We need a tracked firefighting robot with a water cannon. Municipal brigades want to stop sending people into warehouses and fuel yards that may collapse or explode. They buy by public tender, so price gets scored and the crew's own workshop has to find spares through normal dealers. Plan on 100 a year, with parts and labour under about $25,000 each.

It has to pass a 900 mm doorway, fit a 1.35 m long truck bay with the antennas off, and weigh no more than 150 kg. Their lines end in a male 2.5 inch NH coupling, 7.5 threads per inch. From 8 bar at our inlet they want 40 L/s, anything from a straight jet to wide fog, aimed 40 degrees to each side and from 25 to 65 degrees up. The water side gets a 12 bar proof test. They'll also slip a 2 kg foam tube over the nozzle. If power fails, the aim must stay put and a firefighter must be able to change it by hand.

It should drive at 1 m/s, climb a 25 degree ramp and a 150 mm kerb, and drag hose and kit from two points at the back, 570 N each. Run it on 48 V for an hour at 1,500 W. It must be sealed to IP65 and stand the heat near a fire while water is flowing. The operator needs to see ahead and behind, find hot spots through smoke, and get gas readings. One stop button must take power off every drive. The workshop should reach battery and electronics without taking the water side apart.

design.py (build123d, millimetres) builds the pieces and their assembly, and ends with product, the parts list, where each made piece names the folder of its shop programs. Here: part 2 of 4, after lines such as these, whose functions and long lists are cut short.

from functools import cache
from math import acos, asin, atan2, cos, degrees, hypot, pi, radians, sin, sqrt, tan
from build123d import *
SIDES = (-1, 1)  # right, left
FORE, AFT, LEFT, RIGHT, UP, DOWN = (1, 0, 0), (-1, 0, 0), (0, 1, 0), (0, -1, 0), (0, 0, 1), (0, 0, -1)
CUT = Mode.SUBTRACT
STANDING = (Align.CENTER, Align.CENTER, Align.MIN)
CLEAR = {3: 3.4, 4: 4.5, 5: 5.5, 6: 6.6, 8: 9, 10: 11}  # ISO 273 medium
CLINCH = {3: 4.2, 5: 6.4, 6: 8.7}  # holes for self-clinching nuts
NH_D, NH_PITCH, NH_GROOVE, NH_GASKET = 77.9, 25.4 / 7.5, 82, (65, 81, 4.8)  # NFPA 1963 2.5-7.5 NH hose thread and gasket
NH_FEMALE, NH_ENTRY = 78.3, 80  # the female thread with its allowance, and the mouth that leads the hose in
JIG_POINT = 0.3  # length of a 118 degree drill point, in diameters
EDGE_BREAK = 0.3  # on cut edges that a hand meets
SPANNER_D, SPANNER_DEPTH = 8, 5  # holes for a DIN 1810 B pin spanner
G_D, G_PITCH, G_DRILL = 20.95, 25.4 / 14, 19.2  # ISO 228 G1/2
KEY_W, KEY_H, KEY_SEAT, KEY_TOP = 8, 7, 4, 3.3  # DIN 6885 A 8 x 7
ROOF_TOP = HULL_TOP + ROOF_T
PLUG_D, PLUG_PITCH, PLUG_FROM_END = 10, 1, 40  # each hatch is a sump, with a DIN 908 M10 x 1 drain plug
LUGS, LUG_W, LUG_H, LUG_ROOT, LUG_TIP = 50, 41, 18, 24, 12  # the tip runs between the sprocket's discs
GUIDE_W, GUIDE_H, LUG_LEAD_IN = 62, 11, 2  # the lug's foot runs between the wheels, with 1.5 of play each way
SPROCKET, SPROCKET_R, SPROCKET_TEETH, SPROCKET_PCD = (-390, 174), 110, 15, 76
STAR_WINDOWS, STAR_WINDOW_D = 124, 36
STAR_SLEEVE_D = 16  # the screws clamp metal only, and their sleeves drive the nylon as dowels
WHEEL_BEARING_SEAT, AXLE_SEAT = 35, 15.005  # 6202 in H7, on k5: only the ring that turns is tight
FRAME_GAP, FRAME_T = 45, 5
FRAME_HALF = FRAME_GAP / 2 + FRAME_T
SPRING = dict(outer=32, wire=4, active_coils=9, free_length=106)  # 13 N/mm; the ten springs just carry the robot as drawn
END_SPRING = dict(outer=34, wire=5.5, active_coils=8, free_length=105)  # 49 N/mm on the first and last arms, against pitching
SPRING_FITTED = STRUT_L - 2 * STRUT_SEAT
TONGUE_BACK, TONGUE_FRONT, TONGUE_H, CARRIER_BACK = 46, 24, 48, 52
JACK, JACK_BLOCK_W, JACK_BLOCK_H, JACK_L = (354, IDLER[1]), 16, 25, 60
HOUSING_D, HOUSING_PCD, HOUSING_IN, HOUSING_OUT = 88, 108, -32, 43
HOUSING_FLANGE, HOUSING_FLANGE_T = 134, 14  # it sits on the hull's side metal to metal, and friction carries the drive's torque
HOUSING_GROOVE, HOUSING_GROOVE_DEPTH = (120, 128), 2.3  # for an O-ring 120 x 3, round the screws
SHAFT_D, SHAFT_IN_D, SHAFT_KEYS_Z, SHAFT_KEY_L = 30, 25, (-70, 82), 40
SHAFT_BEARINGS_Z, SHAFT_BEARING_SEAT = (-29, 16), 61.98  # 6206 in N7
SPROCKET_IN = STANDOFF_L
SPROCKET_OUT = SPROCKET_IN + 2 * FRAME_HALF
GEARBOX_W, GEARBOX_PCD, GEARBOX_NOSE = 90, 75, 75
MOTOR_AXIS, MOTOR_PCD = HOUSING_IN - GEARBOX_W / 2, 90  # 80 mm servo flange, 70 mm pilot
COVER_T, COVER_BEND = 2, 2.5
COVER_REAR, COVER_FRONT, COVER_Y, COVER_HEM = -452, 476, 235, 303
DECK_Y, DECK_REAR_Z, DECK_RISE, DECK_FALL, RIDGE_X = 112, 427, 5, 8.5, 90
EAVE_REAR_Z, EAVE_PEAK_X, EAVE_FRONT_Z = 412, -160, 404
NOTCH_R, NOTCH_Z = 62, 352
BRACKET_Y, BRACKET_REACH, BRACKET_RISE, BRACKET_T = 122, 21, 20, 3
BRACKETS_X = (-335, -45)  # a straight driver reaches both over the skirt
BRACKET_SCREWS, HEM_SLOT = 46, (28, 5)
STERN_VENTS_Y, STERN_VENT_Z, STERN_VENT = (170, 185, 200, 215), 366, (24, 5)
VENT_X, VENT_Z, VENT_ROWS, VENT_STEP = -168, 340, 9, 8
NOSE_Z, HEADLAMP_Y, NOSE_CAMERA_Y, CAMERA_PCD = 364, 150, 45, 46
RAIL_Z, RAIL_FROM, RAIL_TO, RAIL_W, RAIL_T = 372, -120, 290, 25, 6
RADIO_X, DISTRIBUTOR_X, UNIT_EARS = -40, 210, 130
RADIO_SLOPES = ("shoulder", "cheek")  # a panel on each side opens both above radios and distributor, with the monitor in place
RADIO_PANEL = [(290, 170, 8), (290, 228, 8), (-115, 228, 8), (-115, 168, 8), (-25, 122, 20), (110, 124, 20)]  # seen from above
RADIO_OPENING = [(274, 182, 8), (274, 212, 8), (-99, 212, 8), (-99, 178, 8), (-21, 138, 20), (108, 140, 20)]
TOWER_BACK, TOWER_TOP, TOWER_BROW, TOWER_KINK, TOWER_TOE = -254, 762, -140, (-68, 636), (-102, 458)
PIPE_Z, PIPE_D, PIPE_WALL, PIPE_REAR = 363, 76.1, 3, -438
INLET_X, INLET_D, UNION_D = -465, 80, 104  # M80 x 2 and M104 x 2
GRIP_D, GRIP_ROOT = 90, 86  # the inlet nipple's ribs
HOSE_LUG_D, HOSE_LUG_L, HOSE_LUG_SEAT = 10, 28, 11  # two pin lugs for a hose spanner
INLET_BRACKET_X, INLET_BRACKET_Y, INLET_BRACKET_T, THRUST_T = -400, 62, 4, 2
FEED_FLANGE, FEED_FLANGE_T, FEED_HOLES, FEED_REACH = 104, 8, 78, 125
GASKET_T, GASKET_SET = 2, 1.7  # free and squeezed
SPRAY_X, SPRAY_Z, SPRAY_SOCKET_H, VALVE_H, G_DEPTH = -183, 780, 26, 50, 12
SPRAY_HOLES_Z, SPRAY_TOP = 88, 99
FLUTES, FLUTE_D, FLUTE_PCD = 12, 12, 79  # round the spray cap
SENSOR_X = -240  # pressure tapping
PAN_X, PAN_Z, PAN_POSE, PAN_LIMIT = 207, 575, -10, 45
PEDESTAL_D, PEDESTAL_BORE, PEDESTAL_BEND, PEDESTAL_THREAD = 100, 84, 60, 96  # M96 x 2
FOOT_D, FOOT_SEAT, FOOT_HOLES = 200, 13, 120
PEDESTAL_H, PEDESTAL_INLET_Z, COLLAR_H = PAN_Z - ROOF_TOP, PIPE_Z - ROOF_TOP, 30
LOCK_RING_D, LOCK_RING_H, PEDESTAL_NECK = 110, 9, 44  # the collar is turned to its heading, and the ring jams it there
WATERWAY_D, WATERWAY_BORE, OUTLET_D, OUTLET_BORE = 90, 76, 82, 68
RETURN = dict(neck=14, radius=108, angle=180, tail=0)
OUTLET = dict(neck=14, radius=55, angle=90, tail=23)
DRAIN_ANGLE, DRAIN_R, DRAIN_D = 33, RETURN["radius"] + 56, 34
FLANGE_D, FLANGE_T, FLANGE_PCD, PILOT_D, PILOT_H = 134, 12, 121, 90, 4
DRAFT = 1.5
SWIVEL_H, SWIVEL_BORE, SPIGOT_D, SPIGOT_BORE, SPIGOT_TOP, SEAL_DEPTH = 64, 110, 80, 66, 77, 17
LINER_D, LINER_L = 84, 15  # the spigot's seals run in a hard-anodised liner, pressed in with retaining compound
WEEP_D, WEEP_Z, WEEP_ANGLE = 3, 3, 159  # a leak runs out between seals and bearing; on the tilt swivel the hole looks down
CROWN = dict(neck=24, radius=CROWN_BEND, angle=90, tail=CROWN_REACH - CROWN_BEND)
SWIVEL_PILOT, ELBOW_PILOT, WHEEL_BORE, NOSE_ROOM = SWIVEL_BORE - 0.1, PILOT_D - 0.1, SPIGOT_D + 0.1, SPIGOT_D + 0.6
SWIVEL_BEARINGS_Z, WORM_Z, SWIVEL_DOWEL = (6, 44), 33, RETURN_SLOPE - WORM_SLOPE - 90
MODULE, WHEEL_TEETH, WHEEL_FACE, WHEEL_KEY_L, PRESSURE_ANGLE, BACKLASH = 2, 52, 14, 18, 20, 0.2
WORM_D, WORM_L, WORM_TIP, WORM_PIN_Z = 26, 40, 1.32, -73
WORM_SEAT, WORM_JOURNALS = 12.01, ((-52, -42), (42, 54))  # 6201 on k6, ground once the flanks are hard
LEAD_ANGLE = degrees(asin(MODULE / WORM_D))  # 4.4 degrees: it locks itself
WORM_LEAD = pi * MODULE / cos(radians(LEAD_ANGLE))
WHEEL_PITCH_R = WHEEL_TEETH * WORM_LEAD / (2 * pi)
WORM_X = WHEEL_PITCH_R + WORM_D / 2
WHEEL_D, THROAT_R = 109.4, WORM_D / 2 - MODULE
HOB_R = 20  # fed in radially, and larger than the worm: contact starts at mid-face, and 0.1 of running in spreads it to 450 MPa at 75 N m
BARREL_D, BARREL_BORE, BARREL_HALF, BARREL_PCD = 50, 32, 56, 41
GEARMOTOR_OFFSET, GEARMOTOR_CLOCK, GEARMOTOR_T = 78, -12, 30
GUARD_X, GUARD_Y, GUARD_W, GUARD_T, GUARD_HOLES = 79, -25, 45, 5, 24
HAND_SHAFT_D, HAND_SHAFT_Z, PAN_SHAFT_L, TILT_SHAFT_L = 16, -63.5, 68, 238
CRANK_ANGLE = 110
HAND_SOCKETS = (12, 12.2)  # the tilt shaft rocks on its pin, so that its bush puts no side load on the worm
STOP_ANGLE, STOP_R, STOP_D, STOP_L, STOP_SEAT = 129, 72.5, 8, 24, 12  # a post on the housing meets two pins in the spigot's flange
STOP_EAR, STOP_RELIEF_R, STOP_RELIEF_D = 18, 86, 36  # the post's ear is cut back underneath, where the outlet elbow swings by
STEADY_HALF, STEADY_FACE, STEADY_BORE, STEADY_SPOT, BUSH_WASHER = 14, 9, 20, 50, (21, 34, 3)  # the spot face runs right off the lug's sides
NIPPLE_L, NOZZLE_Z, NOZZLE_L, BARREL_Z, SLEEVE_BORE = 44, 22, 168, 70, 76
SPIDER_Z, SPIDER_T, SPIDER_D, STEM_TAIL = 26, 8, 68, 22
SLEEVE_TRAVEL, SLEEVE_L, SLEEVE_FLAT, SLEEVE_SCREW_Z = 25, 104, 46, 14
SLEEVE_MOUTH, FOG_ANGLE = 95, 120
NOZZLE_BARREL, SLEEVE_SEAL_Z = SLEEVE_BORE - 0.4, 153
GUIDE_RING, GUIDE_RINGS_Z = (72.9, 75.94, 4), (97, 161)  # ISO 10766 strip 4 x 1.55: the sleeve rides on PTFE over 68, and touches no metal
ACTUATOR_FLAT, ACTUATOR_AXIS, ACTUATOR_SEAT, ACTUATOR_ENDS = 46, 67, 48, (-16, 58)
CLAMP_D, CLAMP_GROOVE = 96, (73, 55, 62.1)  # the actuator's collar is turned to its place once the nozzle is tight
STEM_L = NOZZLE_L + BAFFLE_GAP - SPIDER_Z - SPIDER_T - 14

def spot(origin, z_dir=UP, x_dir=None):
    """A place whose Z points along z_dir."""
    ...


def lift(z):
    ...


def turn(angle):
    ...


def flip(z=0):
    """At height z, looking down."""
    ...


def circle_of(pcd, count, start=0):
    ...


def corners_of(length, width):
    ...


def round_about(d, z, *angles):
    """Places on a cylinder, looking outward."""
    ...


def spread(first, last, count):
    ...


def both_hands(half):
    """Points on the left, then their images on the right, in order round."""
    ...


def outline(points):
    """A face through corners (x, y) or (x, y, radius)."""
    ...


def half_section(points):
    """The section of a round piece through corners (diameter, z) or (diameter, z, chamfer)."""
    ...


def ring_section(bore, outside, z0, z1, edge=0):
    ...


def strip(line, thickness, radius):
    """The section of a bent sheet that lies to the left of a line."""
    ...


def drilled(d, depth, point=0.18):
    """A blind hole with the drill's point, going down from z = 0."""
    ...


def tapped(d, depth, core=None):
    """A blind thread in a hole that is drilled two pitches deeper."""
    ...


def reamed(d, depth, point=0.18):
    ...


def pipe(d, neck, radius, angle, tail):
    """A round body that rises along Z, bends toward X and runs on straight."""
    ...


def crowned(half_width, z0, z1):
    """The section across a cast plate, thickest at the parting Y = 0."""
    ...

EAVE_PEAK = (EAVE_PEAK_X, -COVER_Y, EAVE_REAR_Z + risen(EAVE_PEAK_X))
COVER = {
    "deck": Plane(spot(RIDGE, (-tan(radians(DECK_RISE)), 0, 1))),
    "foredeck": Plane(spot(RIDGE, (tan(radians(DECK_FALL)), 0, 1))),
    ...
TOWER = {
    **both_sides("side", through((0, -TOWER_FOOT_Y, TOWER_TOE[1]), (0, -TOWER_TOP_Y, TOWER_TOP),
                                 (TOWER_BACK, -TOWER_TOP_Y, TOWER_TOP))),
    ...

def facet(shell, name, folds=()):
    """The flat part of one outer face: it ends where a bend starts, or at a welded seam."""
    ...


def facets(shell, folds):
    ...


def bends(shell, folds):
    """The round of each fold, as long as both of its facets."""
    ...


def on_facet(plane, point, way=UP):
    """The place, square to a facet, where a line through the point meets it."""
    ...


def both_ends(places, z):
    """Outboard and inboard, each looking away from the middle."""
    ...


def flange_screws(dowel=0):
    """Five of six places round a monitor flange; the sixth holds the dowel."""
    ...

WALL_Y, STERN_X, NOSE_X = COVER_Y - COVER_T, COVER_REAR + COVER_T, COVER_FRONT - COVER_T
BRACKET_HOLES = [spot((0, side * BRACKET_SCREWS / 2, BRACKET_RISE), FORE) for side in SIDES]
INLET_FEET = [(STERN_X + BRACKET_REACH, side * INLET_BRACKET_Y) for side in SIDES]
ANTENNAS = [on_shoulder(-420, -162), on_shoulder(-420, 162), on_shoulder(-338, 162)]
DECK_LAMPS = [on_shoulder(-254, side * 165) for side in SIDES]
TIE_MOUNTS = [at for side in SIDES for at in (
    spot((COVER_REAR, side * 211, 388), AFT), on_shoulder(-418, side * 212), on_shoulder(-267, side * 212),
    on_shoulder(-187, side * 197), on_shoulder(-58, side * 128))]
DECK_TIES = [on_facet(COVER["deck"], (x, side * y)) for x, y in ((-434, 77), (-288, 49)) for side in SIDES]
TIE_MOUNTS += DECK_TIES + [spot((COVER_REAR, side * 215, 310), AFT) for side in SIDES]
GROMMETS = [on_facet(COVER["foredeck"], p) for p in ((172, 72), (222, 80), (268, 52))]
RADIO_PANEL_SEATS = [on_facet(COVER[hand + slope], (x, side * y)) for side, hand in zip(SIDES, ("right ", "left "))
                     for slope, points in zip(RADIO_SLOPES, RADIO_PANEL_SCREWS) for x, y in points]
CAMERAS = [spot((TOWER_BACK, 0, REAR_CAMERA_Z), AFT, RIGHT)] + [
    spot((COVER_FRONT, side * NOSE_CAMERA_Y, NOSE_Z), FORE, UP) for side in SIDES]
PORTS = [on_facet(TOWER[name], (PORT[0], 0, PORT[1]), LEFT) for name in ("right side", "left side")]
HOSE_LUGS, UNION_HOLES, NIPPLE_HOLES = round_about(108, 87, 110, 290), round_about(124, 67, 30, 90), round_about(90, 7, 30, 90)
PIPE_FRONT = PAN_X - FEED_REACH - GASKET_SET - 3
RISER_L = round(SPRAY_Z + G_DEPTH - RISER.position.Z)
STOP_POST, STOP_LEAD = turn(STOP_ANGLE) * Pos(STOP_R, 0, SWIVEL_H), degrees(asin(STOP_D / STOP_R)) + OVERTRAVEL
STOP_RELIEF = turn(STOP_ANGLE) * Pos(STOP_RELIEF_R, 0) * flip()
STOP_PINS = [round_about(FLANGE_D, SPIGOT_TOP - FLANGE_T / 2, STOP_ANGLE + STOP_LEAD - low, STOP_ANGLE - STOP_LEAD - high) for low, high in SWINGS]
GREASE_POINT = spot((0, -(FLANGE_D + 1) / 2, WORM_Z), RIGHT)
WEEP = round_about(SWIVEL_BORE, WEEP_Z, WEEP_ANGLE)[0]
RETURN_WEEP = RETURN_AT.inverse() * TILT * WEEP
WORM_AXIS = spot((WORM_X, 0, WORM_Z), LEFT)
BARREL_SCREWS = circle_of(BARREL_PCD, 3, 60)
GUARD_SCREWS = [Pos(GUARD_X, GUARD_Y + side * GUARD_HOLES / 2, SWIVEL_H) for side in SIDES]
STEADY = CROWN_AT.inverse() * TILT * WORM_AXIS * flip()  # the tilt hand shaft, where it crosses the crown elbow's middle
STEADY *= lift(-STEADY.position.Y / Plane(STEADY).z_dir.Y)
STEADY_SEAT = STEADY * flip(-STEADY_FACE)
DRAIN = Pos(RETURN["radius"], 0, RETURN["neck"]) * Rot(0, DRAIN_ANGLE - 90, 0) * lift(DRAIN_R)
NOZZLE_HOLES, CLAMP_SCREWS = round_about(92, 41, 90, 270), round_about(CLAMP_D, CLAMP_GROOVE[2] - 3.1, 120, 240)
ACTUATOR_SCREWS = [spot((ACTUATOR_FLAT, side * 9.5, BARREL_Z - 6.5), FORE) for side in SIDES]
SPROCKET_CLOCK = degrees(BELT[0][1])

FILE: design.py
def make_idler_carrier():
    with BuildPart() as carrier:
        extrude(outline([(x, y, 6) for x, y in ((-CARRIER_BACK, -30), (30, -30), (30, 30), (-CARRIER_BACK, 30))]),
                FRAME_GAP / 2 - 0.15, both=True)
        with BuildSketch():
            with Locations(((TONGUE_FRONT - TONGUE_BACK) / 2, 0)):
                RectangleRounded(TONGUE_FRONT + TONGUE_BACK, TONGUE_H, 8)
        extrude(amount=FRAME_HALF, both=True)
        with Locations(lift(FRAME_HALF), flip(-FRAME_HALF)):
            CounterBoreHole(15, WHEEL_BEARING_SEAT / 2, 11)
        chamfer([e for e in carrier.edges().filter_by(GeomType.CIRCLE)
                 if e.radius > 16 and abs(e.arc_center.Z) > FRAME_HALF - 1], 0.5)
    return carrier.part


def make_jack_block():
    with BuildPart() as block:
        Box(JACK_BLOCK_W, JACK_BLOCK_H, FRAME_GAP)
        with Locations(Plane.YZ):
            Hole(10 / 2)
        with Locations(lift(FRAME_GAP / 2), flip(-FRAME_GAP / 2)):
            add(tapped(8, 11), mode=CUT)
    return block.part


# ---------------------------------------------------------------- Track drive

def make_bearing_housing():
    shoulder = SHAFT_BEARINGS_Z[1] + 16
    with BuildPart() as housing:
        revolve(half_section([(SHAFT_BEARING_SEAT, HOUSING_IN, 0.8), (HOUSING_D, HOUSING_IN, 1), (HOUSING_D, 0), (HOUSING_FLANGE, 0),
                              (HOUSING_FLANGE, HOUSING_FLANGE_T, 1), (76, HOUSING_FLANGE_T), (76, HOUSING_OUT, 1), (55, HOUSING_OUT, 0.8),
                              (55, HOUSING_OUT - 7), (52, HOUSING_OUT - 7), (52, shoulder), (SHAFT_BEARING_SEAT, shoulder)]), Axis.Z)
        revolve(ring_section(*HOUSING_GROOVE, 0, HOUSING_GROOVE_DEPTH), Axis.Z, mode=CUT)
        with Locations(circle_of(HOUSING_PCD, 6)):
            Hole(8 / 2)
        with Locations([flip(HOUSING_IN) * at for at in circle_of(GEARBOX_PCD, 4, 45)]):
            add(tapped(6, 13), mode=CUT)
    return housing.part


def key_seat(d, z):
    """The floor of a keyway in a shaft, with X along the shaft."""
    return spot((d / 2 - KEY_SEAT, 0, z), FORE, UP)


def make_drive_shaft():
    inner, outer = SHAFT_BEARINGS_Z
    end, seat = SPROCKET_OUT - 1, SHAFT_D + 0.01
    with BuildPart() as shaft:
        revolve(half_section([(0, -100), (SHAFT_IN_D - 0.02, -100, 1), (SHAFT_IN_D - 0.02, inner - 1), (seat, inner - 1, 0.8),
                              (seat, inner + 16), (36, inner + 16), (36, outer), (seat, outer), (seat, outer + 16),
                              (SHAFT_D - 0.02, outer + 16), (SHAFT_D - 0.02, end, 1), (0, end)]), Axis.Z)
        for d, z in zip((SHAFT_IN_D, SHAFT_D), SHAFT_KEYS_Z):
            with BuildSketch(Plane(key_seat(d, z))):
                SlotOverall(SHAFT_KEY_L, KEY_W)
            extrude(amount=KEY_H, mode=CUT)
        with Locations(lift(end)):
            add(tapped(10, 22), mode=CUT)
    return shaft.part


def keyed_bore(d):
    with BuildSketch() as bore:
        Circle(d / 2)
        Rectangle(d / 2 + KEY_TOP, KEY_W, align=(Align.MIN, Align.CENTER))
    return bore.sketch


def make_sprocket_hub():
    start, flange = SHAFT_BEARINGS_Z[1] + 16, SPROCKET_IN - 10
    with BuildPart() as hub:
        revolve(half_section([(SHAFT_D, start, 0.5), (42, start, 1), (42, flange), (94, flange, 1), (94, SPROCKET_IN),
                              (49.9, SPROCKET_IN), (49.9, SPROCKET_OUT, 1), (SHAFT_D, SPROCKET_OUT, 0.5)]), Axis.Z)
        extrude(keyed_bore(SHAFT_D), SPROCKET_OUT, mode=CUT)
        with Locations([lift(SPROCKET_IN) * at for at in circle_of(SPROCKET_PCD, 6)]):
            Hole(8 / 2)
    return hub.part


def make_sprocket_star():
    root, mouth = SPROCKET_R - LUG_H - 4, SPROCKET_R + 2
    gap = outline([(mouth, -14.5), (mouth, 14.5), (root, 7, 6.5), (root, -7, 6.5)])
    with BuildPart() as star:
        with BuildSketch():
            Circle(SPROCKET_R)
            with PolarLocations(0, SPROCKET_TEETH, SPROCKET_CLOCK):
                add(gap, mode=CUT)
            Circle(25, mode=CUT)
            with Locations(circle_of(SPROCKET_PCD, 6)):
                Circle(STAR_SLEEVE_D / 2, mode=CUT)
            with Locations(circle_of(STAR_WINDOWS, 6, 30)):
                Circle(STAR_WINDOW_D / 2, mode=CUT)
        extrude(amount=FRAME_GAP / 2, both=True)
    return star.part


def make_sprocket_sleeve():
    with BuildPart() as sleeve:
        revolve(ring_section(0, STAR_SLEEVE_D + 0.08, -FRAME_GAP / 2, FRAME_GAP / 2, 0.4), Axis.Z)
        Hole(CLEAR[8] / 2)
    return sleeve.part


def make_sprocket_disc():
    with BuildPart() as disc:
        with BuildSketch():
            Circle(SPROCKET_R - GUIDE_H - 1)  # clear of the lugs' feet: only the star's nylon teeth touch the rubber
            Circle(25.1, mode=CUT)
            with PolarLocations(0, SPROCKET_TEETH, SPROCKET_CLOCK):  # a mud window at each tooth gap
                add(outline(both_hands([(64, 5, 3), (92, 10, 3)])), mode=CUT)
            with Locations(circle_of(SPROCKET_PCD, 6)):
                Circle(CLEAR[8] / 2, mode=CUT)
        extrude(amount=FRAME_T / 2, both=True)
    return disc.part


def make_end_washer():
    with BuildPart() as washer:
        Cylinder(22, 4, align=STANDING)
        Hole(CLEAR[10] / 2)
    return washer.part


# ---------------------------------------------------------------- Cover and tower

def camera_cutout():
    with BuildSketch() as cutout:
        Circle(17.5)
        with Locations(circle_of(CAMERA_PCD, 4, 45)):
            Circle(CLINCH[3] / 2)
    return cutout.sketch


def hem_cutout():
    """A slot between two screws."""
    with BuildSketch() as cutout:
        SlotOverall(*HEM_SLOT)
        with GridLocations(BRACKET_SCREWS, 0, 2, 1):
            Circle(CLEAR[6] / 2)
    return cutout.sketch


def make_cover_deck():
    folds = (("deck", "foredeck"), ("deck", "stern"), ("foredeck", "nose"))
    slots = [(side * BRACKET_Y, ROOF_TOP + BRACKET_RISE) for side in SIDES]
    with BuildPart() as deck:
        extrude(facets(COVER, folds), -COVER_T)
        add(list(bends(COVER, folds)))
        fillet([e for e in deck.edges().filter_by(Axis.X) if abs(e.center().Y) > WALL_Y - 1 and e.center().Z > NOSE_Z], COVER_BEND + 0.5)
        with BuildSketch(COVER["stern"]):
            with Locations((0, NOTCH_Z - NOTCH_R)):
                SlotCenterToCenter(2 * NOTCH_R, 2 * NOTCH_R, rotation=90)
            with Locations([(at.position.Y, at.position.Z) for at in TIE_MOUNTS if at.position.X < STERN_X]):
                Circle(CLEAR[4] / 2)
            with Locations([(side * y, STERN_VENT_Z) for side in SIDES for y in STERN_VENTS_Y]):
                SlotOverall(*STERN_VENT, rotation=90)
            with Locations(slots):
                add(hem_cutout())
        extrude(amount=-COVER_T, mode=CUT)
        with BuildSketch(COVER["nose"]):
            with Locations([(side * HEADLAMP_Y, NOSE_Z) for side in SIDES]):
                Circle(40.5 / 2)
            with Locations([(side * NOSE_CAMERA_Y, NOSE_Z) for side in SIDES]):
                add(camera_cutout())
            with Locations(slots):
                add(hem_cutout())
        extrude(amount=-COVER_T, mode=CUT)
        with BuildSketch(on_facet(COVER["deck"], (SPRAY_X + 5, 0))):  # opening under the tower
            RectangleRounded(126, 86, 10)
        with BuildSketch(on_facet(COVER["foredeck"], (PAN_X, 0))):
            Circle(PEDESTAL_D / 2 + 3)
        with BuildSketch(*GROMMETS):
            Circle(9)
        with BuildSketch(*DECK_TIES):
            Circle(CLEAR[4] / 2)
        extrude(amount=-COVER_T, mode=CUT)
    return deck.part


def cover_side(side):
    hand = "left " if side > 0 else "right "
    folds = ((hand + "wall", hand + "shoulder"), (hand + "wall", hand + "cheek"))
    vents = [(VENT_X + 11 * column, VENT_Z + VENT_STEP * row) for row in range(VENT_ROWS) for column in ((-1, 1) if row % 2 else (0,))]
    with BuildPart() as wall:
        extrude(facets(COVER, folds), -COVER_T)
        add(list(bends(COVER, folds)))
        with Locations((EAVE_PEAK_X + 7, side * COVER_Y, EAVE_PEAK[2])):  # bend relief; the welder fills it
            Box(4, 16, 12, mode=CUT)
        with BuildSketch(Plane.XZ.offset(-side * COVER_Y)):
            with Locations(vents):
                SlotOverall(17, 5)
            with Locations([(x, ROOF_TOP + BRACKET_RISE) for x in BRACKETS_X]):
                add(hem_cutout())
        extrude(amount=side * COVER_T, mode=CUT)
        extrude(radio_outline(RADIO_OPENING, side), TOWER_TOP, mode=CUT)
        for places, d in ((ANTENNAS + DECK_LAMPS, 16.5), (TIE_MOUNTS, CLEAR[4]), (RADIO_PANEL_SEATS, CLINCH[5])):
            with BuildSketch(*[at for at in places if at.position.Y * side > DECK_Y and at.position.X > STERN_X]):
                Circle(d / 2)
            extrude(amount=-COVER_T, mode=CUT)
    return wall.part


def make_right_cover_side():
    return cover_side(-1)


def make_left_cover_side():
    return cover_side(1)


def radio_outline(points, side):
    return outline([(x, side * y, radius) for x, y, radius in points])


def radio_panel(side):
    """Folded over the seam between shoulder and cheek, it lies on both."""
    hand, folds = "left " if side > 0 else "right ", (RADIO_SLOPES,)
    shell = {name: COVER[hand + name].offset(COVER_T) for name in RADIO_SLOPES}
    with BuildPart() as panel:
        extrude(facets(shell, folds), -COVER_T)
        add(list(bends(shell, folds)))
        extrude(radio_outline(RADIO_PANEL, side), TOWER_TOP, mode=Mode.INTERSECT)
        with BuildSketch(*[at * lift(COVER_T) for at in RADIO_PANEL_SEATS if at.position.Y * side > 0]):
            Circle(CLEAR[5] / 2)
        extrude(amount=-COVER_T, mode=CUT)
    return panel.part


def make_right_radio_panel():
    return radio_panel(-1)


def make_left_radio_panel():
    return radio_panel(1)


def make_tower_back():
    folds = (("back", "top"),)
    with BuildPart() as back:
        extrude(facets(TOWER, folds), -COVER_T)
        add(list(bends(TOWER, folds)))
        with BuildSketch(CAMERAS[0]):
            add(camera_cutout())
        with BuildSketch(Pos(SPRAY_X, 0, TOWER_TOP)):
            Circle(14)
        extrude(amount=-COVER_T, mode=CUT)
    return back.part


def make_tower_front():
    folds = (("chin", "brow"),)
    with BuildPart() as front:
        extrude(facets(TOWER, folds), -COVER_T)
        add(list(bends(TOWER, folds)))
    return front.part


def make_tower_side():
    flat = Location(TOWER["right side"]).inverse()
    with BuildPart() as side:
        extrude(flat * facet(TOWER, "right side"), -COVER_T)
        with Locations(flat * PORTS[0]):
            Hole(22.5 / 2)
    return side.part


def make_equipment_rail():
    with BuildPart() as rail:
        with Locations(((RAIL_FROM + RAIL_TO) / 2, 0, -RAIL_T / 2)):
            Box(RAIL_TO - RAIL_FROM, RAIL_W, RAIL_T)
        with Locations([(x + end * UNIT_EARS / 2, 0) for x in (RADIO_X, DISTRIBUTOR_X) for end in SIDES]):
            Hole(5 / 2)
    return rail.part


def make_cover_bracket():
    with BuildPart() as bracket:
        extrude(Plane.XZ * strip([(-BRACKET_REACH - 11, 0), (0, 0), (0, BRACKET_RISE + 11)], BRACKET_T, 3), BRACKET_SCREWS / 2 + 9, both=True)
        with BuildSketch(Pos(-BRACKET_REACH, 0)):  # it is set along the hem to suit the welded cover
            SlotOverall(12, CLEAR[6], rotation=90)
        extrude(amount=BRACKET_T, mode=CUT)
        with Locations(BRACKET_HOLES):
            Hole(CLINCH[5] / 2)
    return bracket.part


# ---------------------------------------------------------------- Feed pipe, inlet and cooling spray

def make_feed_pipe():
    with BuildPart() as tube:  # EN 10217-7 DN65
        with BuildSketch(Plane.YZ.offset(PIPE_REAR)):
            Circle(PIPE_D / 2)
            Circle(PIPE_D / 2 - PIPE_WALL, mode=CUT)
        extrude(amount=PIPE_FRONT - PIPE_REAR)
        with Locations(Pos(SPRAY_X, 0), spot((SENSOR_X, 0, 0), RIGHT)):
            Cylinder(9, PIPE_D, align=STANDING, mode=CUT)
    return tube.part


def feed_flange_sketch(bore):
    with BuildSketch() as flange:
        RectangleRounded(FEED_FLANGE, FEED_FLANGE, 12)
        Circle(bore / 2, mode=CUT)
        with Locations(corners_of(FEED_HOLES, FEED_HOLES)):
            Circle(CLEAR[8] / 2, mode=CUT)
    return flange.sketch


def make_feed_flange():
    with BuildPart() as flange:
        extrude(feed_flange_sketch(PIPE_D + 0.3), FEED_FLANGE_T)
    return flange.part


def make_feed_gasket():
    with BuildPart() as gasket:
        extrude(feed_flange_sketch(PEDESTAL_BORE), GASKET_T / 2, both=True)
    return gasket.part


def make_inlet_bracket():
    toe = INLET_FEET[0][0] - INLET_BRACKET_X
    with BuildPart() as bracket:  # carries the hose's weight and side pull
        extrude(Plane.XZ * strip([(toe - 12, 0), (0, 0), (0, PEDESTAL_INLET_Z + 48)], INLET_BRACKET_T, 5), INLET_BRACKET_Y + 12, both=True)
        chamfer(bracket.edges().filter_by(Axis.X).group_by(Axis.Z)[-1], 45)
        with Locations(spot((0, 0, PEDESTAL_INLET_Z), FORE)):
            Hole(PIPE_D / 2 + 0.15)
        with Locations([(toe, y) for _, y in INLET_FEET]):
            Hole(CLEAR[6] / 2)
    return bracket.part


def make_inlet_boss():
    seat = INLET_X - PIPE_REAR
    with BuildPart() as boss:
        revolve(half_section([(81, 0, 0.8), (98, 0, 1.5), (98, seat - 8, 4), (PIPE_D + 0.2, seat - 8, 0.5), (PIPE_D + 0.2, seat), (70, seat),
                              (70, -22), (81, -22), (81, -17), (INLET_D, -17), (INLET_D, -4), (81, -4)]), Axis.Z)
    return boss.part


def make_inlet_nipple():
    with BuildPart() as nipple:
        revolve(half_section([(66, -16), (INLET_D, -16, 1.3), (INLET_D, -4), (76.2, -4), (76.2, 0), (GRIP_D, 0, 1), (GRIP_D, 60), (98, 60),
                              (98, 68, 0.5), (72, 68, 1), (72, 48), (66, 48)]), Axis.Z)
        for z in range(14, 48, 6):  # grip ribs
            revolve(ring_section(GRIP_ROOT, GRIP_D, z, z + 3), Axis.Z, mode=CUT)
            chamfer([e for e in nipple.edges().filter_by(GeomType.CIRCLE).filter_by_position(Axis.Z, z - 1, z + 4)
                     if 2 * e.radius > GRIP_ROOT + 1], EDGE_BREAK)
        with Locations(NIPPLE_HOLES):
            add(drilled(SPANNER_D, SPANNER_DEPTH, JIG_POINT), mode=CUT)
    return nipple.part


def make_union_ring():
    with BuildPart() as ring:
        revolve(half_section([(91, 54, 0.5), (124, 54, 5), (124, 80, 5), (UNION_D, 80), (UNION_D, 68), (105, 68), (105, 64),
                              (99, 64), (99, 57.9), (91, 57.9)]), Axis.Z)
        with Locations(UNION_HOLES):
            add(drilled(SPANNER_D, SPANNER_DEPTH, JIG_POINT), mode=CUT)
    return ring.part


def make_thrust_washer():
    with BuildPart() as washer:  # the inlet swivels on it under 3.3 kN
        Cylinder(98.4 / 2, THRUST_T, align=STANDING)
        Hole(90.3 / 2)
    return washer.part


def make_hose_adapter():
    with BuildPart() as adapter:  # female 2.5-7.5 NH
        revolve(half_section([(60, 50, 0.5), (71.9, 50, 1), (71.9, 55), (67.2, 55), (67.2, 59), (71.9, 59), (71.9, 68.1), (UNION_D, 68.1, 1.3),
                              (UNION_D, 76), (101, 76), (101, 80), (108, 80, EDGE_BREAK), (108, 94), (100, 98), (100, 116, 2), (NH_ENTRY, 116, 0.5),
                              (NH_ENTRY, 113), (NH_FEMALE, 113, 0.5), (NH_FEMALE, 97), (NH_GROOVE, 97), (NH_GROOVE, 92), (60, 92, 0.5)]), Axis.Z)
        with Locations(HOSE_LUGS):
            add(reamed(HOSE_LUG_D, HOSE_LUG_SEAT, JIG_POINT), mode=CUT)
    return adapter.part


def make_spray_socket():
    with BuildPart() as socket:
        revolve(half_section([(12, -3), (17.8, -3, 0.5), (17.8, 0), (32, 0, 1), (32, SPRAY_SOCKET_H, 1), (12, SPRAY_SOCKET_H)]), Axis.Z)
        with Locations(lift(SPRAY_SOCKET_H)):
            add(tapped(G_D, G_DEPTH + 3, G_DRILL), mode=CUT)
    return socket.part


def make_spray_riser():
    low, high = G_DEPTH + 4, RISER_L - G_DEPTH - 4
    with BuildPart() as riser:  # G1/2 at both ends
        revolve(half_section([(14, 0), (G_D, 0, 1.2), (G_D, G_DEPTH), (18.4, G_DEPTH), (18.4, low), (22, low), (22, high), (18.4, high),
                              (18.4, high + 4), (G_D, high + 4), (G_D, RISER_L, 1.2), (14, RISER_L)]), Axis.Z)
    return riser.part


def make_spray_body():
    with BuildPart() as body:
        revolve(half_section([(0, 0), (38, 0), (48, 10), (48, 30, EDGE_BREAK), (45, 30), (45, 33), (48, 33, EDGE_BREAK),
                              (48, 47, EDGE_BREAK), (45, 47), (45, 50), (48, 50, EDGE_BREAK), (48, 54), (42, 62),
                              (42, SPRAY_TOP, 1), (0, SPRAY_TOP)]), Axis.Z)
        with Locations(flip()):
            add([tapped(G_D, G_DEPTH + 3, G_DRILL), drilled(14, SPRAY_HOLES_Z - 7)], mode=CUT)
        with Locations(lift(SPRAY_TOP)):
            add(tapped(6, 10), mode=CUT)
        with Locations([turn(60 * k) * spot((0, 0, SPRAY_HOLES_Z - 10), FORE) for k in range(3)]):
            Hole(3 / 2)  # six jets strike the cap and fall as a curtain
    return body.part


def make_spray_cap():
    with BuildPart() as cap:
        revolve(half_section([(CLEAR[6], 0), (58, 0), (58, -23), (64, -27), (70, -27, 1), (70, 8, 2), (12, 8), (12, 4), (CLEAR[6], 4)]), Axis.Z)
        with Locations(circle_of(FLUTE_PCD, FLUTES)):
            Hole(FLUTE_D / 2)
    return cap.part


# ---------------------------------------------------------------- Monitor

PEDESTAL_WAY = dict(neck=PEDESTAL_H - PEDESTAL_INLET_Z - PEDESTAL_BEND, radius=PEDESTAL_BEND, angle=90, tail=FEED_REACH - PEDESTAL_BEND)
PEDESTAL_TOP = lift(PEDESTAL_H) * Rot(0, 180, 0)
PEDESTAL_INLET = spot((-FEED_REACH, 0, PEDESTAL_INLET_Z), AFT, UP)
LOCK_Z, LOCK_DEPTH, LOCK_SLOT = -23, 5, (10, 6.1)  # the collar's set screw enters a keyway, wherever the threads start, and takes the pan torque
LOCK_RING_HOLE, LOCK_RING_HOLES = (5, 4), round_about(LOCK_RING_D, LOCK_RING_H / 2, 45, 135, 225, 315)
COLLAR_LOCK = spot((0, -FLANGE_D / 2, LOCK_Z), RIGHT)
PEDESTAL_LOCK = spot((0, PEDESTAL_THREAD / 2, PEDESTAL_H + LOCK_Z), LEFT, UP)


def pedestal_outside(stock=0):
    """The duck-foot elbow as cast, with stock on its foot and inlet flange. Below the deck it is."""
    half, fall = FEED_FLANGE / 2, FEED_FLANGE / 2 * tan(radians(DRAFT))
    with BuildPart() as body:
        extrude(crowned(FOOT_D / 2 + 1, -3 - stock, 17), FOOT_D, both=True)
        Cylinder(FOOT_D / 2, FOOT_D, mode=Mode.INTERSECT)
        add(PEDESTAL_TOP * pipe(PEDESTAL_D, **PEDESTAL_WAY))
        with Locations((20, 0, 10)):  # heel under the bend
            Cylinder(16, 105, align=STANDING)
        square = outline([(half + fall, 0), (half, half, 12), (-half, half, 12), (-half - fall, 0), (-half, -half, 12), (half, -half, 12)])
        flange = extrude(square, 30, both=True, mode=Mode.PRIVATE) & extrude(crowned(half + 1, -16, 1.5 + stock), FOOT_D, both=True, mode=Mode.PRIVATE)
        add(PEDESTAL_INLET * flange)
    return body.part


def pedestal_inside():
    with BuildPart() as room:
        add(PEDESTAL_TOP * pipe(PEDESTAL_BORE, **PEDESTAL_WAY))
        revolve(lift(PEDESTAL_H) * half_section([(74, 0), (90, 0), (90, -58), (74, -34)]), Axis.Z, mode=CUT)
    return room.part


def seal_bore():
    """Takes the liner and the spigot's nose, going up from z = 0."""
    return half_section([(0, 0), (LINER_D + 1, 0), (LINER_D, 0.5), (LINER_D, LINER_L), (NOSE_ROOM, LINER_L), (NOSE_ROOM, SEAL_DEPTH), (0, SEAL_DEPTH)])


def make_seal_liner():
    seat = LINER_D + 0.08
    with BuildPart() as liner:
        revolve(half_section([(SPIGOT_D + 1.6, 0), (seat, 0), (seat, LINER_L, 0.5), (SPIGOT_D, LINER_L), (SPIGOT_D, 2)]), Axis.Z)
    return liner.part


def make_pedestal():
    with BuildPart() as pedestal:
        add(pedestal_outside())
        split(bisect_by=Plane.XY)
        split(bisect_by=Plane.YZ.offset(-FEED_REACH))
        add(pedestal_inside(), mode=CUT)
        revolve(PEDESTAL_TOP * seal_bore(), Axis.Z, mode=CUT)
        revolve(lift(PEDESTAL_H) * half_section([(90, 0), (91.95, -1), (91.95, -11), (93.4, -11), (PEDESTAL_THREAD, -12.3),
                                                 (PEDESTAL_THREAD, 4 - PEDESTAL_NECK), (93, 4 - PEDESTAL_NECK), (93, -PEDESTAL_NECK),
                                                 (110, -PEDESTAL_NECK), (110, 0)]), Axis.Z, mode=CUT)
        with Locations([lift(FOOT_SEAT + 5) * at for at in corners_of(FOOT_HOLES, FOOT_HOLES)]):
            Hole(CLEAR[10] / 2, FOOT_SEAT + 5)
            Hole(9, 5)
        with Locations([PEDESTAL_INLET * at for at in corners_of(FEED_HOLES, FEED_HOLES)]):
            Hole(8 / 2, 17)
        with BuildSketch(PEDESTAL_LOCK):
            SlotOverall(*LOCK_SLOT)
        extrude(amount=-LOCK_DEPTH, mode=CUT)
    return pedestal.part


def make_lock_ring():
    with BuildPart() as lock:
        revolve(half_section([(PEDESTAL_THREAD, 0), (LOCK_RING_D, 0, 0.5), (LOCK_RING_D, LOCK_RING_H, 0.5), (PEDESTAL_THREAD, LOCK_RING_H)]), Axis.Z)
        with Locations(LOCK_RING_HOLES):  # for a pin spanner
            add(drilled(*LOCK_RING_HOLE, JIG_POINT), mode=CUT)
    return lock.part

def make_pedestal_collar():
    pilot = SWIVEL_BEARINGS_Z[0]
    with BuildPart() as collar:
        revolve(half_section([(PEDESTAL_THREAD, -COLLAR_H), (FLANGE_D, -COLLAR_H, 1), (FLANGE_D, 0, 0.5), (SWIVEL_PILOT, 0),
                              (SWIVEL_PILOT, pilot, 0.6), (101, pilot), (101, 0), (92, 0), (92, -8), (97, -8), (97, -12),
                              (PEDESTAL_THREAD, -12)]), Axis.Z)
        with Locations([at * flip(-COLLAR_H) for at in flange_screws(SWIVEL_DOWEL)]):
            CounterBoreHole(CLEAR[6] / 2, 10.5 / 2, COLLAR_H - FLANGE_T)
        with Locations(circle_of(FLANGE_PCD, 1, SWIVEL_DOWEL)):
            add(reamed(6, 8), mode=CUT)
        with Locations(COLLAR_LOCK):
            Hole(6 / 2, 22)
        with Locations(WEEP):
            Hole(WEEP_D / 2, 6)
    return collar.part


def swivel_outside(stock=0):
    """The gear housing as cast, parted at the worm's axis."""
    waist, grow = FLANGE_D + 1, 2 * tan(radians(DRAFT))
    with BuildPart() as body:
        revolve(half_section([(0, -stock), (waist - grow * (WORM_Z + stock), -stock), (waist, WORM_Z),
                              (waist - grow * (SWIVEL_H + stock - WORM_Z), SWIVEL_H + stock), (0, SWIVEL_H + stock)]), Axis.Z)
        with Locations(WORM_AXIS * turn(90)):
            Cylinder(BARREL_D / 2, 2 * BARREL_HALF)
        with BuildSketch(Pos(GUARD_X - 15, GUARD_Y, WORM_Z)):  # pad for the motor guard
            RectangleRounded(50, GUARD_W, 4)
        with BuildSketch(turn(STOP_ANGLE) * Pos(STOP_R - 8, 0, WORM_Z)):  # ear for the stop post
            SlotCenterToCenter(16, STOP_EAR)
        extrude(amount=SWIVEL_H + stock - WORM_Z, taper=2)
    return body.part


def swivel_bore():
    shoulder = SWIVEL_BEARINGS_Z[1] + 16
    return half_section([(0, 0), (SWIVEL_BORE + 1.2, 0), (SWIVEL_BORE, 0.6), (SWIVEL_BORE, shoulder), (101, shoulder), (101, shoulder + 1),
                         (89, shoulder + 1), (89, SWIVEL_H), (0, SWIVEL_H)])


def make_swivel_housing():
    with BuildPart() as housing:
        add(swivel_outside())
        revolve(swivel_bore(), Axis.Z, mode=CUT)
        ends = both_ends([WORM_AXIS * turn(GEARMOTOR_CLOCK)], BARREL_HALF)
        with Locations(ends):
            CounterSinkHole(BARREL_BORE / 2, BARREL_BORE / 2 + 0.5, BARREL_HALF + 1, 90)
        with Locations([end * at for end in ends for at in BARREL_SCREWS]):
            add(tapped(4, 12), mode=CUT)
        with Locations([at * flip() for at in flange_screws(SWIVEL_DOWEL)]):
            add(tapped(6, 11), mode=CUT)
        with Locations(circle_of(FLANGE_PCD, 1, SWIVEL_DOWEL)[0] * flip()):
            add(drilled(6.1, 9), mode=CUT)
        with Locations(GUARD_SCREWS):
            add(tapped(5, 10), mode=CUT)
        with Locations(STOP_RELIEF):
            Hole(STOP_RELIEF_D / 2, SWIVEL_H - STOP_SEAT)
        with Locations(STOP_POST):
            Hole(STOP_D / 2, STOP_SEAT)
        with Locations(GREASE_POINT):
            Hole(6 / 2, 14)
        with Locations(WEEP * lift(13)):
            Hole(WEEP_D / 2, 15)
    return housing.part


SPIGOT_SEALS_Z = (-11, -5)
CIRCLIP_Z = SWIVEL_BEARINGS_Z[0] - 2.5
JOINT_SEAL_Z = SPIGOT_TOP - PILOT_H - 1.2


def make_spigot():
    shoulder, flange, seat, nose = SWIVEL_BEARINGS_Z[1] + 16, SPIGOT_TOP - FLANGE_T, SPIGOT_D + 0.01, SPIGOT_D - 0.15
    with BuildPart() as spigot:
        revolve(half_section([(SPIGOT_BORE, -16, 2), (nose, -16, 1), (nose, CIRCLIP_Z), (76.5, CIRCLIP_Z), (76.5, SWIVEL_BEARINGS_Z[0]),
                              (seat, SWIVEL_BEARINGS_Z[0]), (seat, shoulder), (88, shoulder), (88, flange), (FLANGE_D, flange, 1),
                              (FLANGE_D, SPIGOT_TOP, 1), (PILOT_D, SPIGOT_TOP, 0.5), (PILOT_D, JOINT_SEAL_Z - 1.2),
                              (SPIGOT_BORE, JOINT_SEAL_Z - 1.2, 3)]), Axis.Z)
        for z in SPIGOT_SEALS_Z:
            revolve(ring_section(75.2, SPIGOT_D, z - 2, z + 2), Axis.Z, mode=CUT)
        with BuildSketch(key_seat(SPIGOT_D, WORM_Z)):
            SlotOverall(WHEEL_KEY_L, KEY_W)
        extrude(amount=KEY_H, mode=CUT)
        with Locations([lift(SPIGOT_TOP) * at for at in flange_screws()]):
            Hole(6 / 2)
        with Locations((FLANGE_PCD / 2, 0, SPIGOT_TOP)):
            add(reamed(6, 8), mode=CUT)
        with Locations(sum(STOP_PINS, [])):  # one pair for pan, one for tilt
            add(reamed(STOP_D, STOP_SEAT, JIG_POINT), mode=CUT)
    return spigot.part


def tooth_gap(z):
    """The section, z off the wheel's middle, of the gap that the hob rolls out."""
    slope, pitch_r = tan(radians(PRESSURE_ANGLE)), HOB_R - 1.25 * MODULE

    def flank(hand, reach, rolled=True):
        r, depth = hypot(reach, z), reach - pitch_r
        tooth = hand * (WORM_LEAD / 4 + BACKLASH / 2 - (r - pitch_r) * slope) + z * tan(radians(LEAD_ANGLE))
        contact = hand * depth * r / (slope * reach) if rolled else 0
        return Vector(WHEEL_PITCH_R - depth, contact, z).rotate(Axis.Z, degrees((tooth - contact) / WHEEL_PITCH_R))

    crest, root = (sqrt(r ** 2 - z ** 2) for r in (pitch_r + MODULE, HOB_R))
    near, far = ([flank(hand, reach) for reach in spread(pitch_r + WHEEL_PITCH_R - WHEEL_D / 2, crest, 3)] for hand in SIDES)
    floor = [near[-1], *(flank(hand, root, rolled=False) for hand in SIDES), far[-1]]
    return Wire([Edge.make_three_point_arc(*near), *(Edge.make_line(a, b) for a, b in zip(floor, floor[1:])),
                 Edge.make_three_point_arc(*far[::-1]), Edge.make_line(far[0], near[0])])


def wheel_blank():
    hub, rim = SWIVEL_BEARINGS_Z[1] - WORM_Z, WHEEL_FACE / 2
    with BuildPart() as blank:
        revolve(half_section(both_hands([(WHEEL_BORE, hub, 0.5), (89, hub, 0.5), (89, rim), (WHEEL_D, rim, 0.5)])), Axis.Z)
    return blank.part


def make_worm_wheel():
    gap = Solid.make_loft([tooth_gap(z) for z in spread(-WHEEL_FACE / 2 - 0.5, WHEEL_FACE / 2 + 0.5, 9)])
    with BuildPart() as gear:  # throated: its teeth wrap the worm
        add(wheel_blank())
        Torus(WORM_X, THROAT_R, mode=CUT)
        with PolarLocations(0, WHEEL_TEETH):
            add(gap, mode=CUT)
        extrude(keyed_bore(SPIGOT_D), WHEEL_FACE, both=True, mode=CUT)
    return gear.part


def worm_blank(stock=0):
    tip, half, seat = WORM_D + 2 * MODULE, WORM_L / 2, WORM_SEAT + 2 * stock
    (a, b), (c, d) = WORM_JOURNALS
    with BuildPart() as blank:
        revolve(turn(90) * half_section([(0, -81), (11.97, -81, 0.5), (11.97, a), (seat, a), (seat, b), (18, b), (18, -half, 0.8),
                                         (tip, -half, 3), (tip, half, 3), (18, half, 0.8), (18, c), (seat, c), (seat, d, 0.5),
                                         (9.97, d), (9.97, 78, 0.5), (0, 78)]), Axis.Z)
    return blank.part


def make_worm():
    root = WORM_D / 2 - 1.25 * MODULE
    wide = WORM_TIP / 2 + 5 * tan(radians(PRESSURE_ANGLE))
    gap = Plane.XZ * outline([(root, -WORM_TIP / 2), (root + 5, -wide), (root + 5, wide), (root, WORM_TIP / 2)])
    groove = Solid.sweep(gap, Edge.make_helix(WORM_LEAD, WORM_LEAD, WORM_D / 2), is_frenet=True)
    with BuildPart() as worm:
        add(worm_blank())
        for k in range(-4, 4):
            add(lift(k * WORM_LEAD) * groove, mode=CUT)
        with Locations((9, 0, BARREL_HALF)):  # driving flat
            Box(10, 10, 25, align=STANDING, mode=CUT)
        with Locations(spot((0, 0, WORM_PIN_Z), FORE)):
            Hole(3 / 2)
    return worm.part


def make_worm_cap():
    with BuildPart() as cap:
        revolve(half_section([(24, -4), (BARREL_BORE - 0.05, -4, 0.5), (BARREL_BORE - 0.05, 0), (BARREL_D, 0), (BARREL_D, 6, 0.5),
                              (13, 6), (13, 4), (24, 4)]), Axis.Z)
        with Locations(BARREL_SCREWS):
            Hole(CLEAR[4] / 2)
    return cap.part


def hand_shaft(length, socket):
    with BuildPart() as shaft:
        revolve(half_section([(0, 0), (HAND_SHAFT_D, 0, 0.5), (HAND_SHAFT_D, length - 24, 0.5), (11.97, length - 24),
                              (11.97, length, 0.5), (0, length)]), Axis.Z)
        with Locations(flip()):
            add(reamed(socket, 19), mode=CUT)
        with Locations([spot((0, 0, z), FORE) for z in (HAND_SHAFT_Z - WORM_PIN_Z, length - 16)]):
            Hole(3 / 2)
    return shaft.part


def make_pan_hand_shaft():
    return hand_shaft(PAN_SHAFT_L, HAND_SOCKETS[0])


def make_tilt_hand_shaft():
    return hand_shaft(TILT_SHAFT_L, HAND_SOCKETS[1])


def make_motor_guard():
    with BuildPart() as guard:
        extrude(Plane.XZ * strip([(-10, 0), (24, 0), (50, 26), (104, 26), (104, -40)], GUARD_T, 8), GUARD_W / 2, both=True)
        with GridLocations(0, GUARD_HOLES, 1, 2):
            Hole(CLEAR[5] / 2)
    return guard.part


def flange_hub(d):
    return half_section([(0, 0), (d + 10, 0), (d + 10, FLANGE_T + 3.5), (d - 6, FLANGE_T + 10), (0, FLANGE_T + 10)])


def flanged_bend(d, way):
    """A solid bend on its drilled flange."""
    with BuildPart() as bend:
        add(pipe(d, **way))
        revolve(flange_hub(d), Axis.Z)
        Cylinder(FLANGE_D / 2, FLANGE_T, align=STANDING)
        with Locations(flange_screws()):
            Hole(CLEAR[6] / 2, FLANGE_T)
        with Locations(Pos(FLANGE_PCD / 2, 0) * flip()):
            add(drilled(6.1, 9), mode=CUT)
    return bend.part


def elbow(d, bore, way):
    with BuildPart() as bend:
        add(flanged_bend(d, way))
        add(pipe(bore, **way), mode=CUT)
        revolve(half_section([(bore, 0), (bore, -PILOT_H), (ELBOW_PILOT, -PILOT_H, 0.5), (ELBOW_PILOT, 0)]), Axis.Z)
    return bend.part


def steady_lug():
    """Cast under the crown elbow, it carries the tilt hand shaft."""
    with BuildPart() as lug:
        with BuildSketch(spot(STEADY.position + Vector(0, 0, 10), LEFT, UP)):
            SlotCenterToCenter(20, 42)
        extrude(amount=STEADY_HALF, both=True, taper=3)
    return lug.part


def make_crown_elbow():
    with BuildPart() as crown:
        add(elbow(WATERWAY_D, WATERWAY_BORE, CROWN))
        add(steady_lug() - pipe(WATERWAY_BORE + 4, **CROWN))
        with Locations(STEADY_SEAT):  # bored after welding, from the return bend's flange and dowel
            Cylinder(STEADY_SPOT / 2, 20, align=STANDING, mode=CUT)
            Hole(STEADY_BORE / 2, 32)
    return crown.part


def make_outlet_elbow():
    return elbow(OUTLET_D, OUTLET_BORE, OUTLET)


def make_return_bend():
    with BuildPart() as bend:
        add(flanged_bend(WATERWAY_D, RETURN))
        with Locations(DRAIN * flip()):
            Cylinder(DRAIN_D / 2, 25, align=STANDING)
        add(pipe(WATERWAY_BORE, **RETURN), mode=CUT)
        revolve(half_section([(101, 0), (101, -SWIVEL_BEARINGS_Z[0]), (SWIVEL_PILOT, -SWIVEL_BEARINGS_Z[0], 0.5), (SWIVEL_PILOT, 0)]), Axis.Z)
        revolve(seal_bore(), Axis.Z, mode=CUT)
        with Locations(DRAIN):
            Hole(G_D / 2, 25)
        with Locations(RETURN_WEEP):
            Hole(WEEP_D / 2, 6)
    return bend.part


# ---------------------------------------------------------------- Nozzle

def make_outlet_nipple():
    with BuildPart() as nipple:  # male 2.5-7.5 NH
        revolve(half_section([(OUTLET_BORE, 0), (OUTLET_D, 0, 1), (OUTLET_D, NOZZLE_Z - 7, 1), (72, NOZZLE_Z - 7), (72, NOZZLE_Z),
                              (NH_D, NOZZLE_Z), (NH_D, NIPPLE_L, 2.2), (60, NIPPLE_L), (60, 14)]), Axis.Z)
    return nipple.part


def make_nozzle_body():
    seat, barrel = SPIDER_Z + SPIDER_T, NOZZLE_BARREL
    with BuildPart() as body:
        revolve(half_section([(NH_FEMALE, 0), (92, 0, 2), (92, ACTUATOR_SEAT, 1), (barrel, ACTUATOR_SEAT), (barrel, NOZZLE_L, 1),
                              (68, NOZZLE_L), (60, NOZZLE_L - 2.3), (56, NOZZLE_L - 6),  # the lip follows the baffle's cone
                              (56, seat), (SPIDER_D + 0.4, seat), (SPIDER_D + 0.4, SPIDER_Z), (NH_GROOVE, SPIDER_Z), (NH_GROOVE, 17), (NH_FEMALE, 17)]), Axis.Z)
        revolve(ring_section(71.2, SLEEVE_BORE, SLEEVE_SEAL_Z - 2, SLEEVE_SEAL_Z + 2), Axis.Z, mode=CUT)
        for z in GUIDE_RINGS_Z:
            revolve(ring_section(GUIDE_RING[0], SLEEVE_BORE, z, z + GUIDE_RING[2]), Axis.Z, mode=CUT)
        revolve(ring_section(CLAMP_GROOVE[0], SLEEVE_BORE, *CLAMP_GROOVE[1:]), Axis.Z, mode=CUT)
        with Locations(NOZZLE_HOLES):
            add(drilled(SPANNER_D, SPANNER_DEPTH, JIG_POINT), mode=CUT)
    return body.part


def make_actuator_collar():
    with BuildPart() as collar:
        revolve(ring_section(NOZZLE_BARREL + 0.1, CLAMP_D, ACTUATOR_SEAT, BARREL_Z, 1), Axis.Z)
        with Locations((ACTUATOR_FLAT + 5, 0, 0)):  # seat of the actuator
            Box(10, 40, BARREL_Z, align=STANDING, mode=CUT)
        with Locations(ACTUATOR_SCREWS):
            Hole(5 / 2, 12)
        with Locations(CLAMP_SCREWS):
            Hole(6 / 2, 12)
    return collar.part


def make_pattern_sleeve():
    flare = (SLEEVE_MOUTH - SLEEVE_BORE) / 2 / tan(radians(FOG_ANGLE / 2))
    with BuildPart() as sleeve:
        revolve(half_section([(SLEEVE_BORE, 0, 1), (96, 0, 1), (96, 50), (104, 56), (104, 86, EDGE_BREAK), (101, 86), (101, 89),
                              (104, 89, EDGE_BREAK), (104, SLEEVE_L, 3), (SLEEVE_MOUTH, SLEEVE_L), (SLEEVE_BORE, SLEEVE_L - flare)]), Axis.Z)
        with Locations((SLEEVE_FLAT + 5, 0, 0)):
            Box(10, 40, 26, align=STANDING, mode=CUT)
        with Locations(spot((SLEEVE_FLAT, 0, SLEEVE_SCREW_Z), FORE)):
            Hole(6 / 2, 12)
    return sleeve.part


def make_spider():
    with BuildPart() as spider:
        with BuildSketch() as windows:
            Circle(28)
            Circle(11.2, mode=CUT)
            with PolarLocations(20, 3):
                Rectangle(30, 8, mode=CUT)
            fillet([v for v in windows.vertices() if abs(v.Y) > 0.01], 3)
        Cylinder(SPIDER_D / 2, SPIDER_T, align=STANDING)
        extrude(amount=SPIDER_T, mode=CUT)
        Hole(10.2 / 2)
    return spider.part


def make_baffle_stem():
    with BuildPart() as stem:
        revolve(half_section([(0, -STEM_TAIL), (10, -STEM_TAIL, 1), (10, -3), (7.8, -3), (7.8, 0), (14, 0), (14, STEM_L), (7.8, STEM_L),
                              (7.8, STEM_L + 3), (10, STEM_L + 3), (10, STEM_L + 18, 1), (0, STEM_L + 18)]), Axis.Z)
    return stem.part


def make_baffle():
    with BuildPart() as baffle:  # its 120 degree cone throws the fog, which the sleeve gathers into a jet
        revolve(half_section([(10, 0), (16, 0), (64, 14), (64, 20, 1.5), (10, 20)]), Axis.Z)
    return baffle.part


# ---------------------------------------------------------------- Standard parts

HEAD_D = {3: 5.5, 4: 7, 5: 8.5, 6: 10, 8: 13, 10: 16}
BUTTON_D = {3: 5.7, 5: 9.5, 6: 10.5, 8: 14}
HEX_KEY = {3: 2.5, 4: 3, 5: 4, 6: 5, 8: 6, 10: 8}
CLINCH_BODY = {3: (6.3, 1.5), 5: (8.7, 2), 6: (11, 4)}
BONDED_T = 1.5


def shank(d, length):
    return [(0, -length), (d, -length, min(0.12 * d, 0.6)), (d, 0)]


def hexagon(flats, z=0):
    with BuildSketch(Plane.XY.offset(z)) as sketch:
        RegularPolygon(flats / 2, 6, major_radius=False)
    return sketch.sketch


@cache
def cap_screw(d, length):
    with BuildPart() as screw:  # ISO 4762
        revolve(half_section([*shank(d, length), (HEAD_D[d], 0), (HEAD_D[d], d, 0.09 * d), (0, d)]), Axis.Z)
        extrude(hexagon(HEX_KEY[d], d), -0.55 * d, mode=CUT)
    return screw.part


@cache
def button_screw(d, length):
    head, high = BUTTON_D[d], 0.55 * d
    with BuildPart() as screw:  # ISO 7380
        revolve(half_section([*shank(d, length), (head, 0), (head, 0.15 * high), (0.91 * head, 0.4 * high), (0.4 * head, high), (0, high)]), Axis.Z)
        extrude(hexagon(max(2, HEX_KEY[d] - 1), high), -0.6 * high, mode=CUT)
    return screw.part


@cache
def tapping_screw(d, length):
    head, high = 1.9 * d, 0.83 * d
    with BuildPart() as screw:
        revolve(half_section([(0, -length), (0.2 * d, -length), (d, 0.8 * d - length), (d, 0), (head, 0), (head, 0.48 * d),
                              (0.65 * head, high), (0, high)]), Axis.Z)
        with Locations(lift(high), lift(high) * turn(90)):
            Box(d, 0.2 * d, 0.9 * d, mode=CUT)
    return screw.part


@cache
def hex_bolt(d, length):
    with BuildPart() as bolt:  # ISO 4017
        revolve(half_section([*shank(d, length), (0, 0)]), Axis.Z)
        extrude(hexagon(HEAD_D[d]), 0.64 * d)
    return bolt.part


@cache
def nut(d, flats, height, collar=None):
    """A hexagon nut; the collar (diameter, from, to) is its flange or its nylon ring."""
    with BuildPart() as body:
        extrude(hexagon(flats), height)
        if collar:
            revolve(ring_section(0, *collar), Axis.Z)
        Hole(d / 2)
    return body.part


@cache
def clinch_nut(d):
    across, high = CLINCH_BODY[d]
    with BuildPart() as body:
        revolve(half_section([(d, -0.9), (CLINCH[d], -0.9), (CLINCH[d], 0), (across, 0), (across, high), (d, high)]), Axis.Z)
    return body.part


@cache
def ring(bore, outside, width, edge=0):
    with BuildPart() as body:
        revolve(ring_section(bore, outside, 0, width, edge), Axis.Z)
    return body.part


@cache
def o_ring(bore, cord):
    with BuildPart() as body:
        Torus((bore + cord) / 2, cord / 2)
    return body.part


@cache
def key(length):
    with BuildPart() as body:
        with BuildSketch():
            SlotOverall(length, KEY_W)
        extrude(amount=KEY_H)
    return body.part


@cache
def grommet(bore, hole):
    with BuildPart() as body:
        revolve(half_section([(bore, 2.5), (hole + 6, 2.5, 1.5), (hole + 6, 0), (hole, 0), (hole, -COVER_T), (hole + 3, -COVER_T),
                              (hole, -COVER_T - 3), (bore, -COVER_T - 3)]), Axis.Z)
    return body.part


def coil(sizes):
    with BuildPart() as spring:
        revolve(ring_section(sizes["outer"] - 2 * sizes["wire"], sizes["outer"], 0, SPRING_FITTED), Axis.Z)
    return spring.part


def make_spring():
    return coil(SPRING)


def make_end_spring():
    return coil(END_SPRING)


@cache
def set_screw(length):
    with BuildPart() as screw:  # ISO 4026 M6
        revolve(half_section([*shank(6, length), (0, 0)]), Axis.Z)
        extrude(hexagon(3), -3, mode=CUT)
    return screw.part


def make_drain_plug():
    with BuildPart() as plug:  # DIN 908 M10 x 1
        revolve(half_section([*shank(PLUG_D, 8), (14, 0), (14, 3, 0.4), (0, 3)]), Axis.Z)
        extrude(hexagon(5, 3), -5, mode=CUT)
    return plug.part


def make_grease_nipple():
    with BuildPart() as nipple:  # DIN 71412 A M6
        revolve(half_section([*shank(6, 5.5), (6, 3), (4.5, 6), (6.5, 7.5), (6.5, 8.5), (4, 10), (0, 10)]), Axis.Z)
        extrude(hexagon(7), 3)
    return nipple.part


TIE_MOUNT_H = 20


def make_tie_mount():
    with BuildPart() as mount:
        Cylinder(5.5, TIE_MOUNT_H, align=STANDING)
        Cylinder(3.3 / 2, 13, align=STANDING, mode=CUT)
        with Locations(lift(TIE_MOUNT_H - 3)):
            Box(5, 12, 2, mode=CUT)
    return mount.part


CLIP_T, MONITOR_CABLE_D = 1, 5.6
CLIP_EYE = spot((14, 0, 4.5), LEFT)


def make_cable_clip():
    with BuildPart() as clip:
        with Locations((4.5, 0)):
            Box(19, 10, CLIP_T, align=STANDING)
        Hole(CLEAR[6] / 2)
        with BuildSketch(CLIP_EYE):
            Circle(4.4)
            Circle(MONITOR_CABLE_D / 2, mode=CUT)
        extrude(amount=5, both=True)
    return clip.part


def make_circlip():
    with BuildPart() as clip:  # DIN 471 80 x 2.5
        revolve(ring_section(76.5, 89, 0, 2.5), Axis.Z, 345)
    return clip.part


def make_steady_bush():
    with BuildPart() as bush:
        revolve(half_section([(16.15, -20), (STEADY_BORE + 0.05, -20, 0.5), (STEADY_BORE + 0.05, 0), (24, 0), (24, 2), (16.15, 2)]), Axis.Z)
    return bush.part


def make_eye_bolt():
    with BuildPart() as eye:  # DIN 580 M10
        revolve(half_section([*shank(10, 17), (25, 0), (25, 4), (14, 9), (0, 9)]), Axis.Z)
        with Locations(spot((0, 0, 24), LEFT)):
            Torus(17.5, 5)
    return eye.part


def make_handwheel():
    with BuildPart() as hand:
        revolve(half_section([(12, -12), (26, -12, 1), (26, 0), (104, 10), (104, 15), (26, 6), (26, 12, 1), (12, 12)]), Axis.Z)
        with Locations(circle_of(60, 3, 60)):
            Hole(13)
        with Locations(lift(13)):
            Torus(52, 8)
        with Locations(turn(CRANK_ANGLE) * Pos(52, 0, 13)):  # crank handle
            add(Solid.revolve(half_section([(0, 0), (10, 0), (10, 11), (15, 11), (19, 62, 3), (0, 62)]), 360, Axis.Z))
        with Locations(spot((0, 0, -4), FORE)):
            Hole(3 / 2, 14)
    return hand.part


# ---------------------------------------------------------------- Bought units

GEARBOX_INPUT = spot((GEARBOX_NOSE, 0, MOTOR_AXIS), FORE)


def make_gearbox_case():
    back = HOUSING_IN - GEARBOX_W
    with BuildPart() as case:
        with BuildSketch(Plane.XY.offset(back)):
            RectangleRounded(100, 100, 14)
        extrude(amount=GEARBOX_W)
        with BuildSketch(GEARBOX_INPUT):
            RectangleRounded(80, 80, 6)
        extrude(amount=-35)
        revolve(ring_section(50, 61.95, HOUSING_IN, SHAFT_BEARINGS_Z[0]), Axis.Z)
        revolve(ring_section(0, 40.1, back, HOUSING_IN), Axis.Z, mode=CUT)
        revolve(ring_section(0, 64, MOTOR_AXIS + 7.9, MOTOR_AXIS + 17.1), Axis.Z, mode=CUT)
        with Locations(GEARBOX_INPUT):
            CounterBoreHole(8, 30.1 / 2, 40.1, 55)
            Hole(70 / 2, 4)
        with Locations([GEARBOX_INPUT * at for at in circle_of(MOTOR_PCD, 4, 45)]):
            Hole(6 / 2, 14)
        with Locations([lift(MOTOR_AXIS) * at for at in circle_of(GEARBOX_PCD, 4, 45)]):
            Hole(CLEAR[6] / 2)
    return case.part
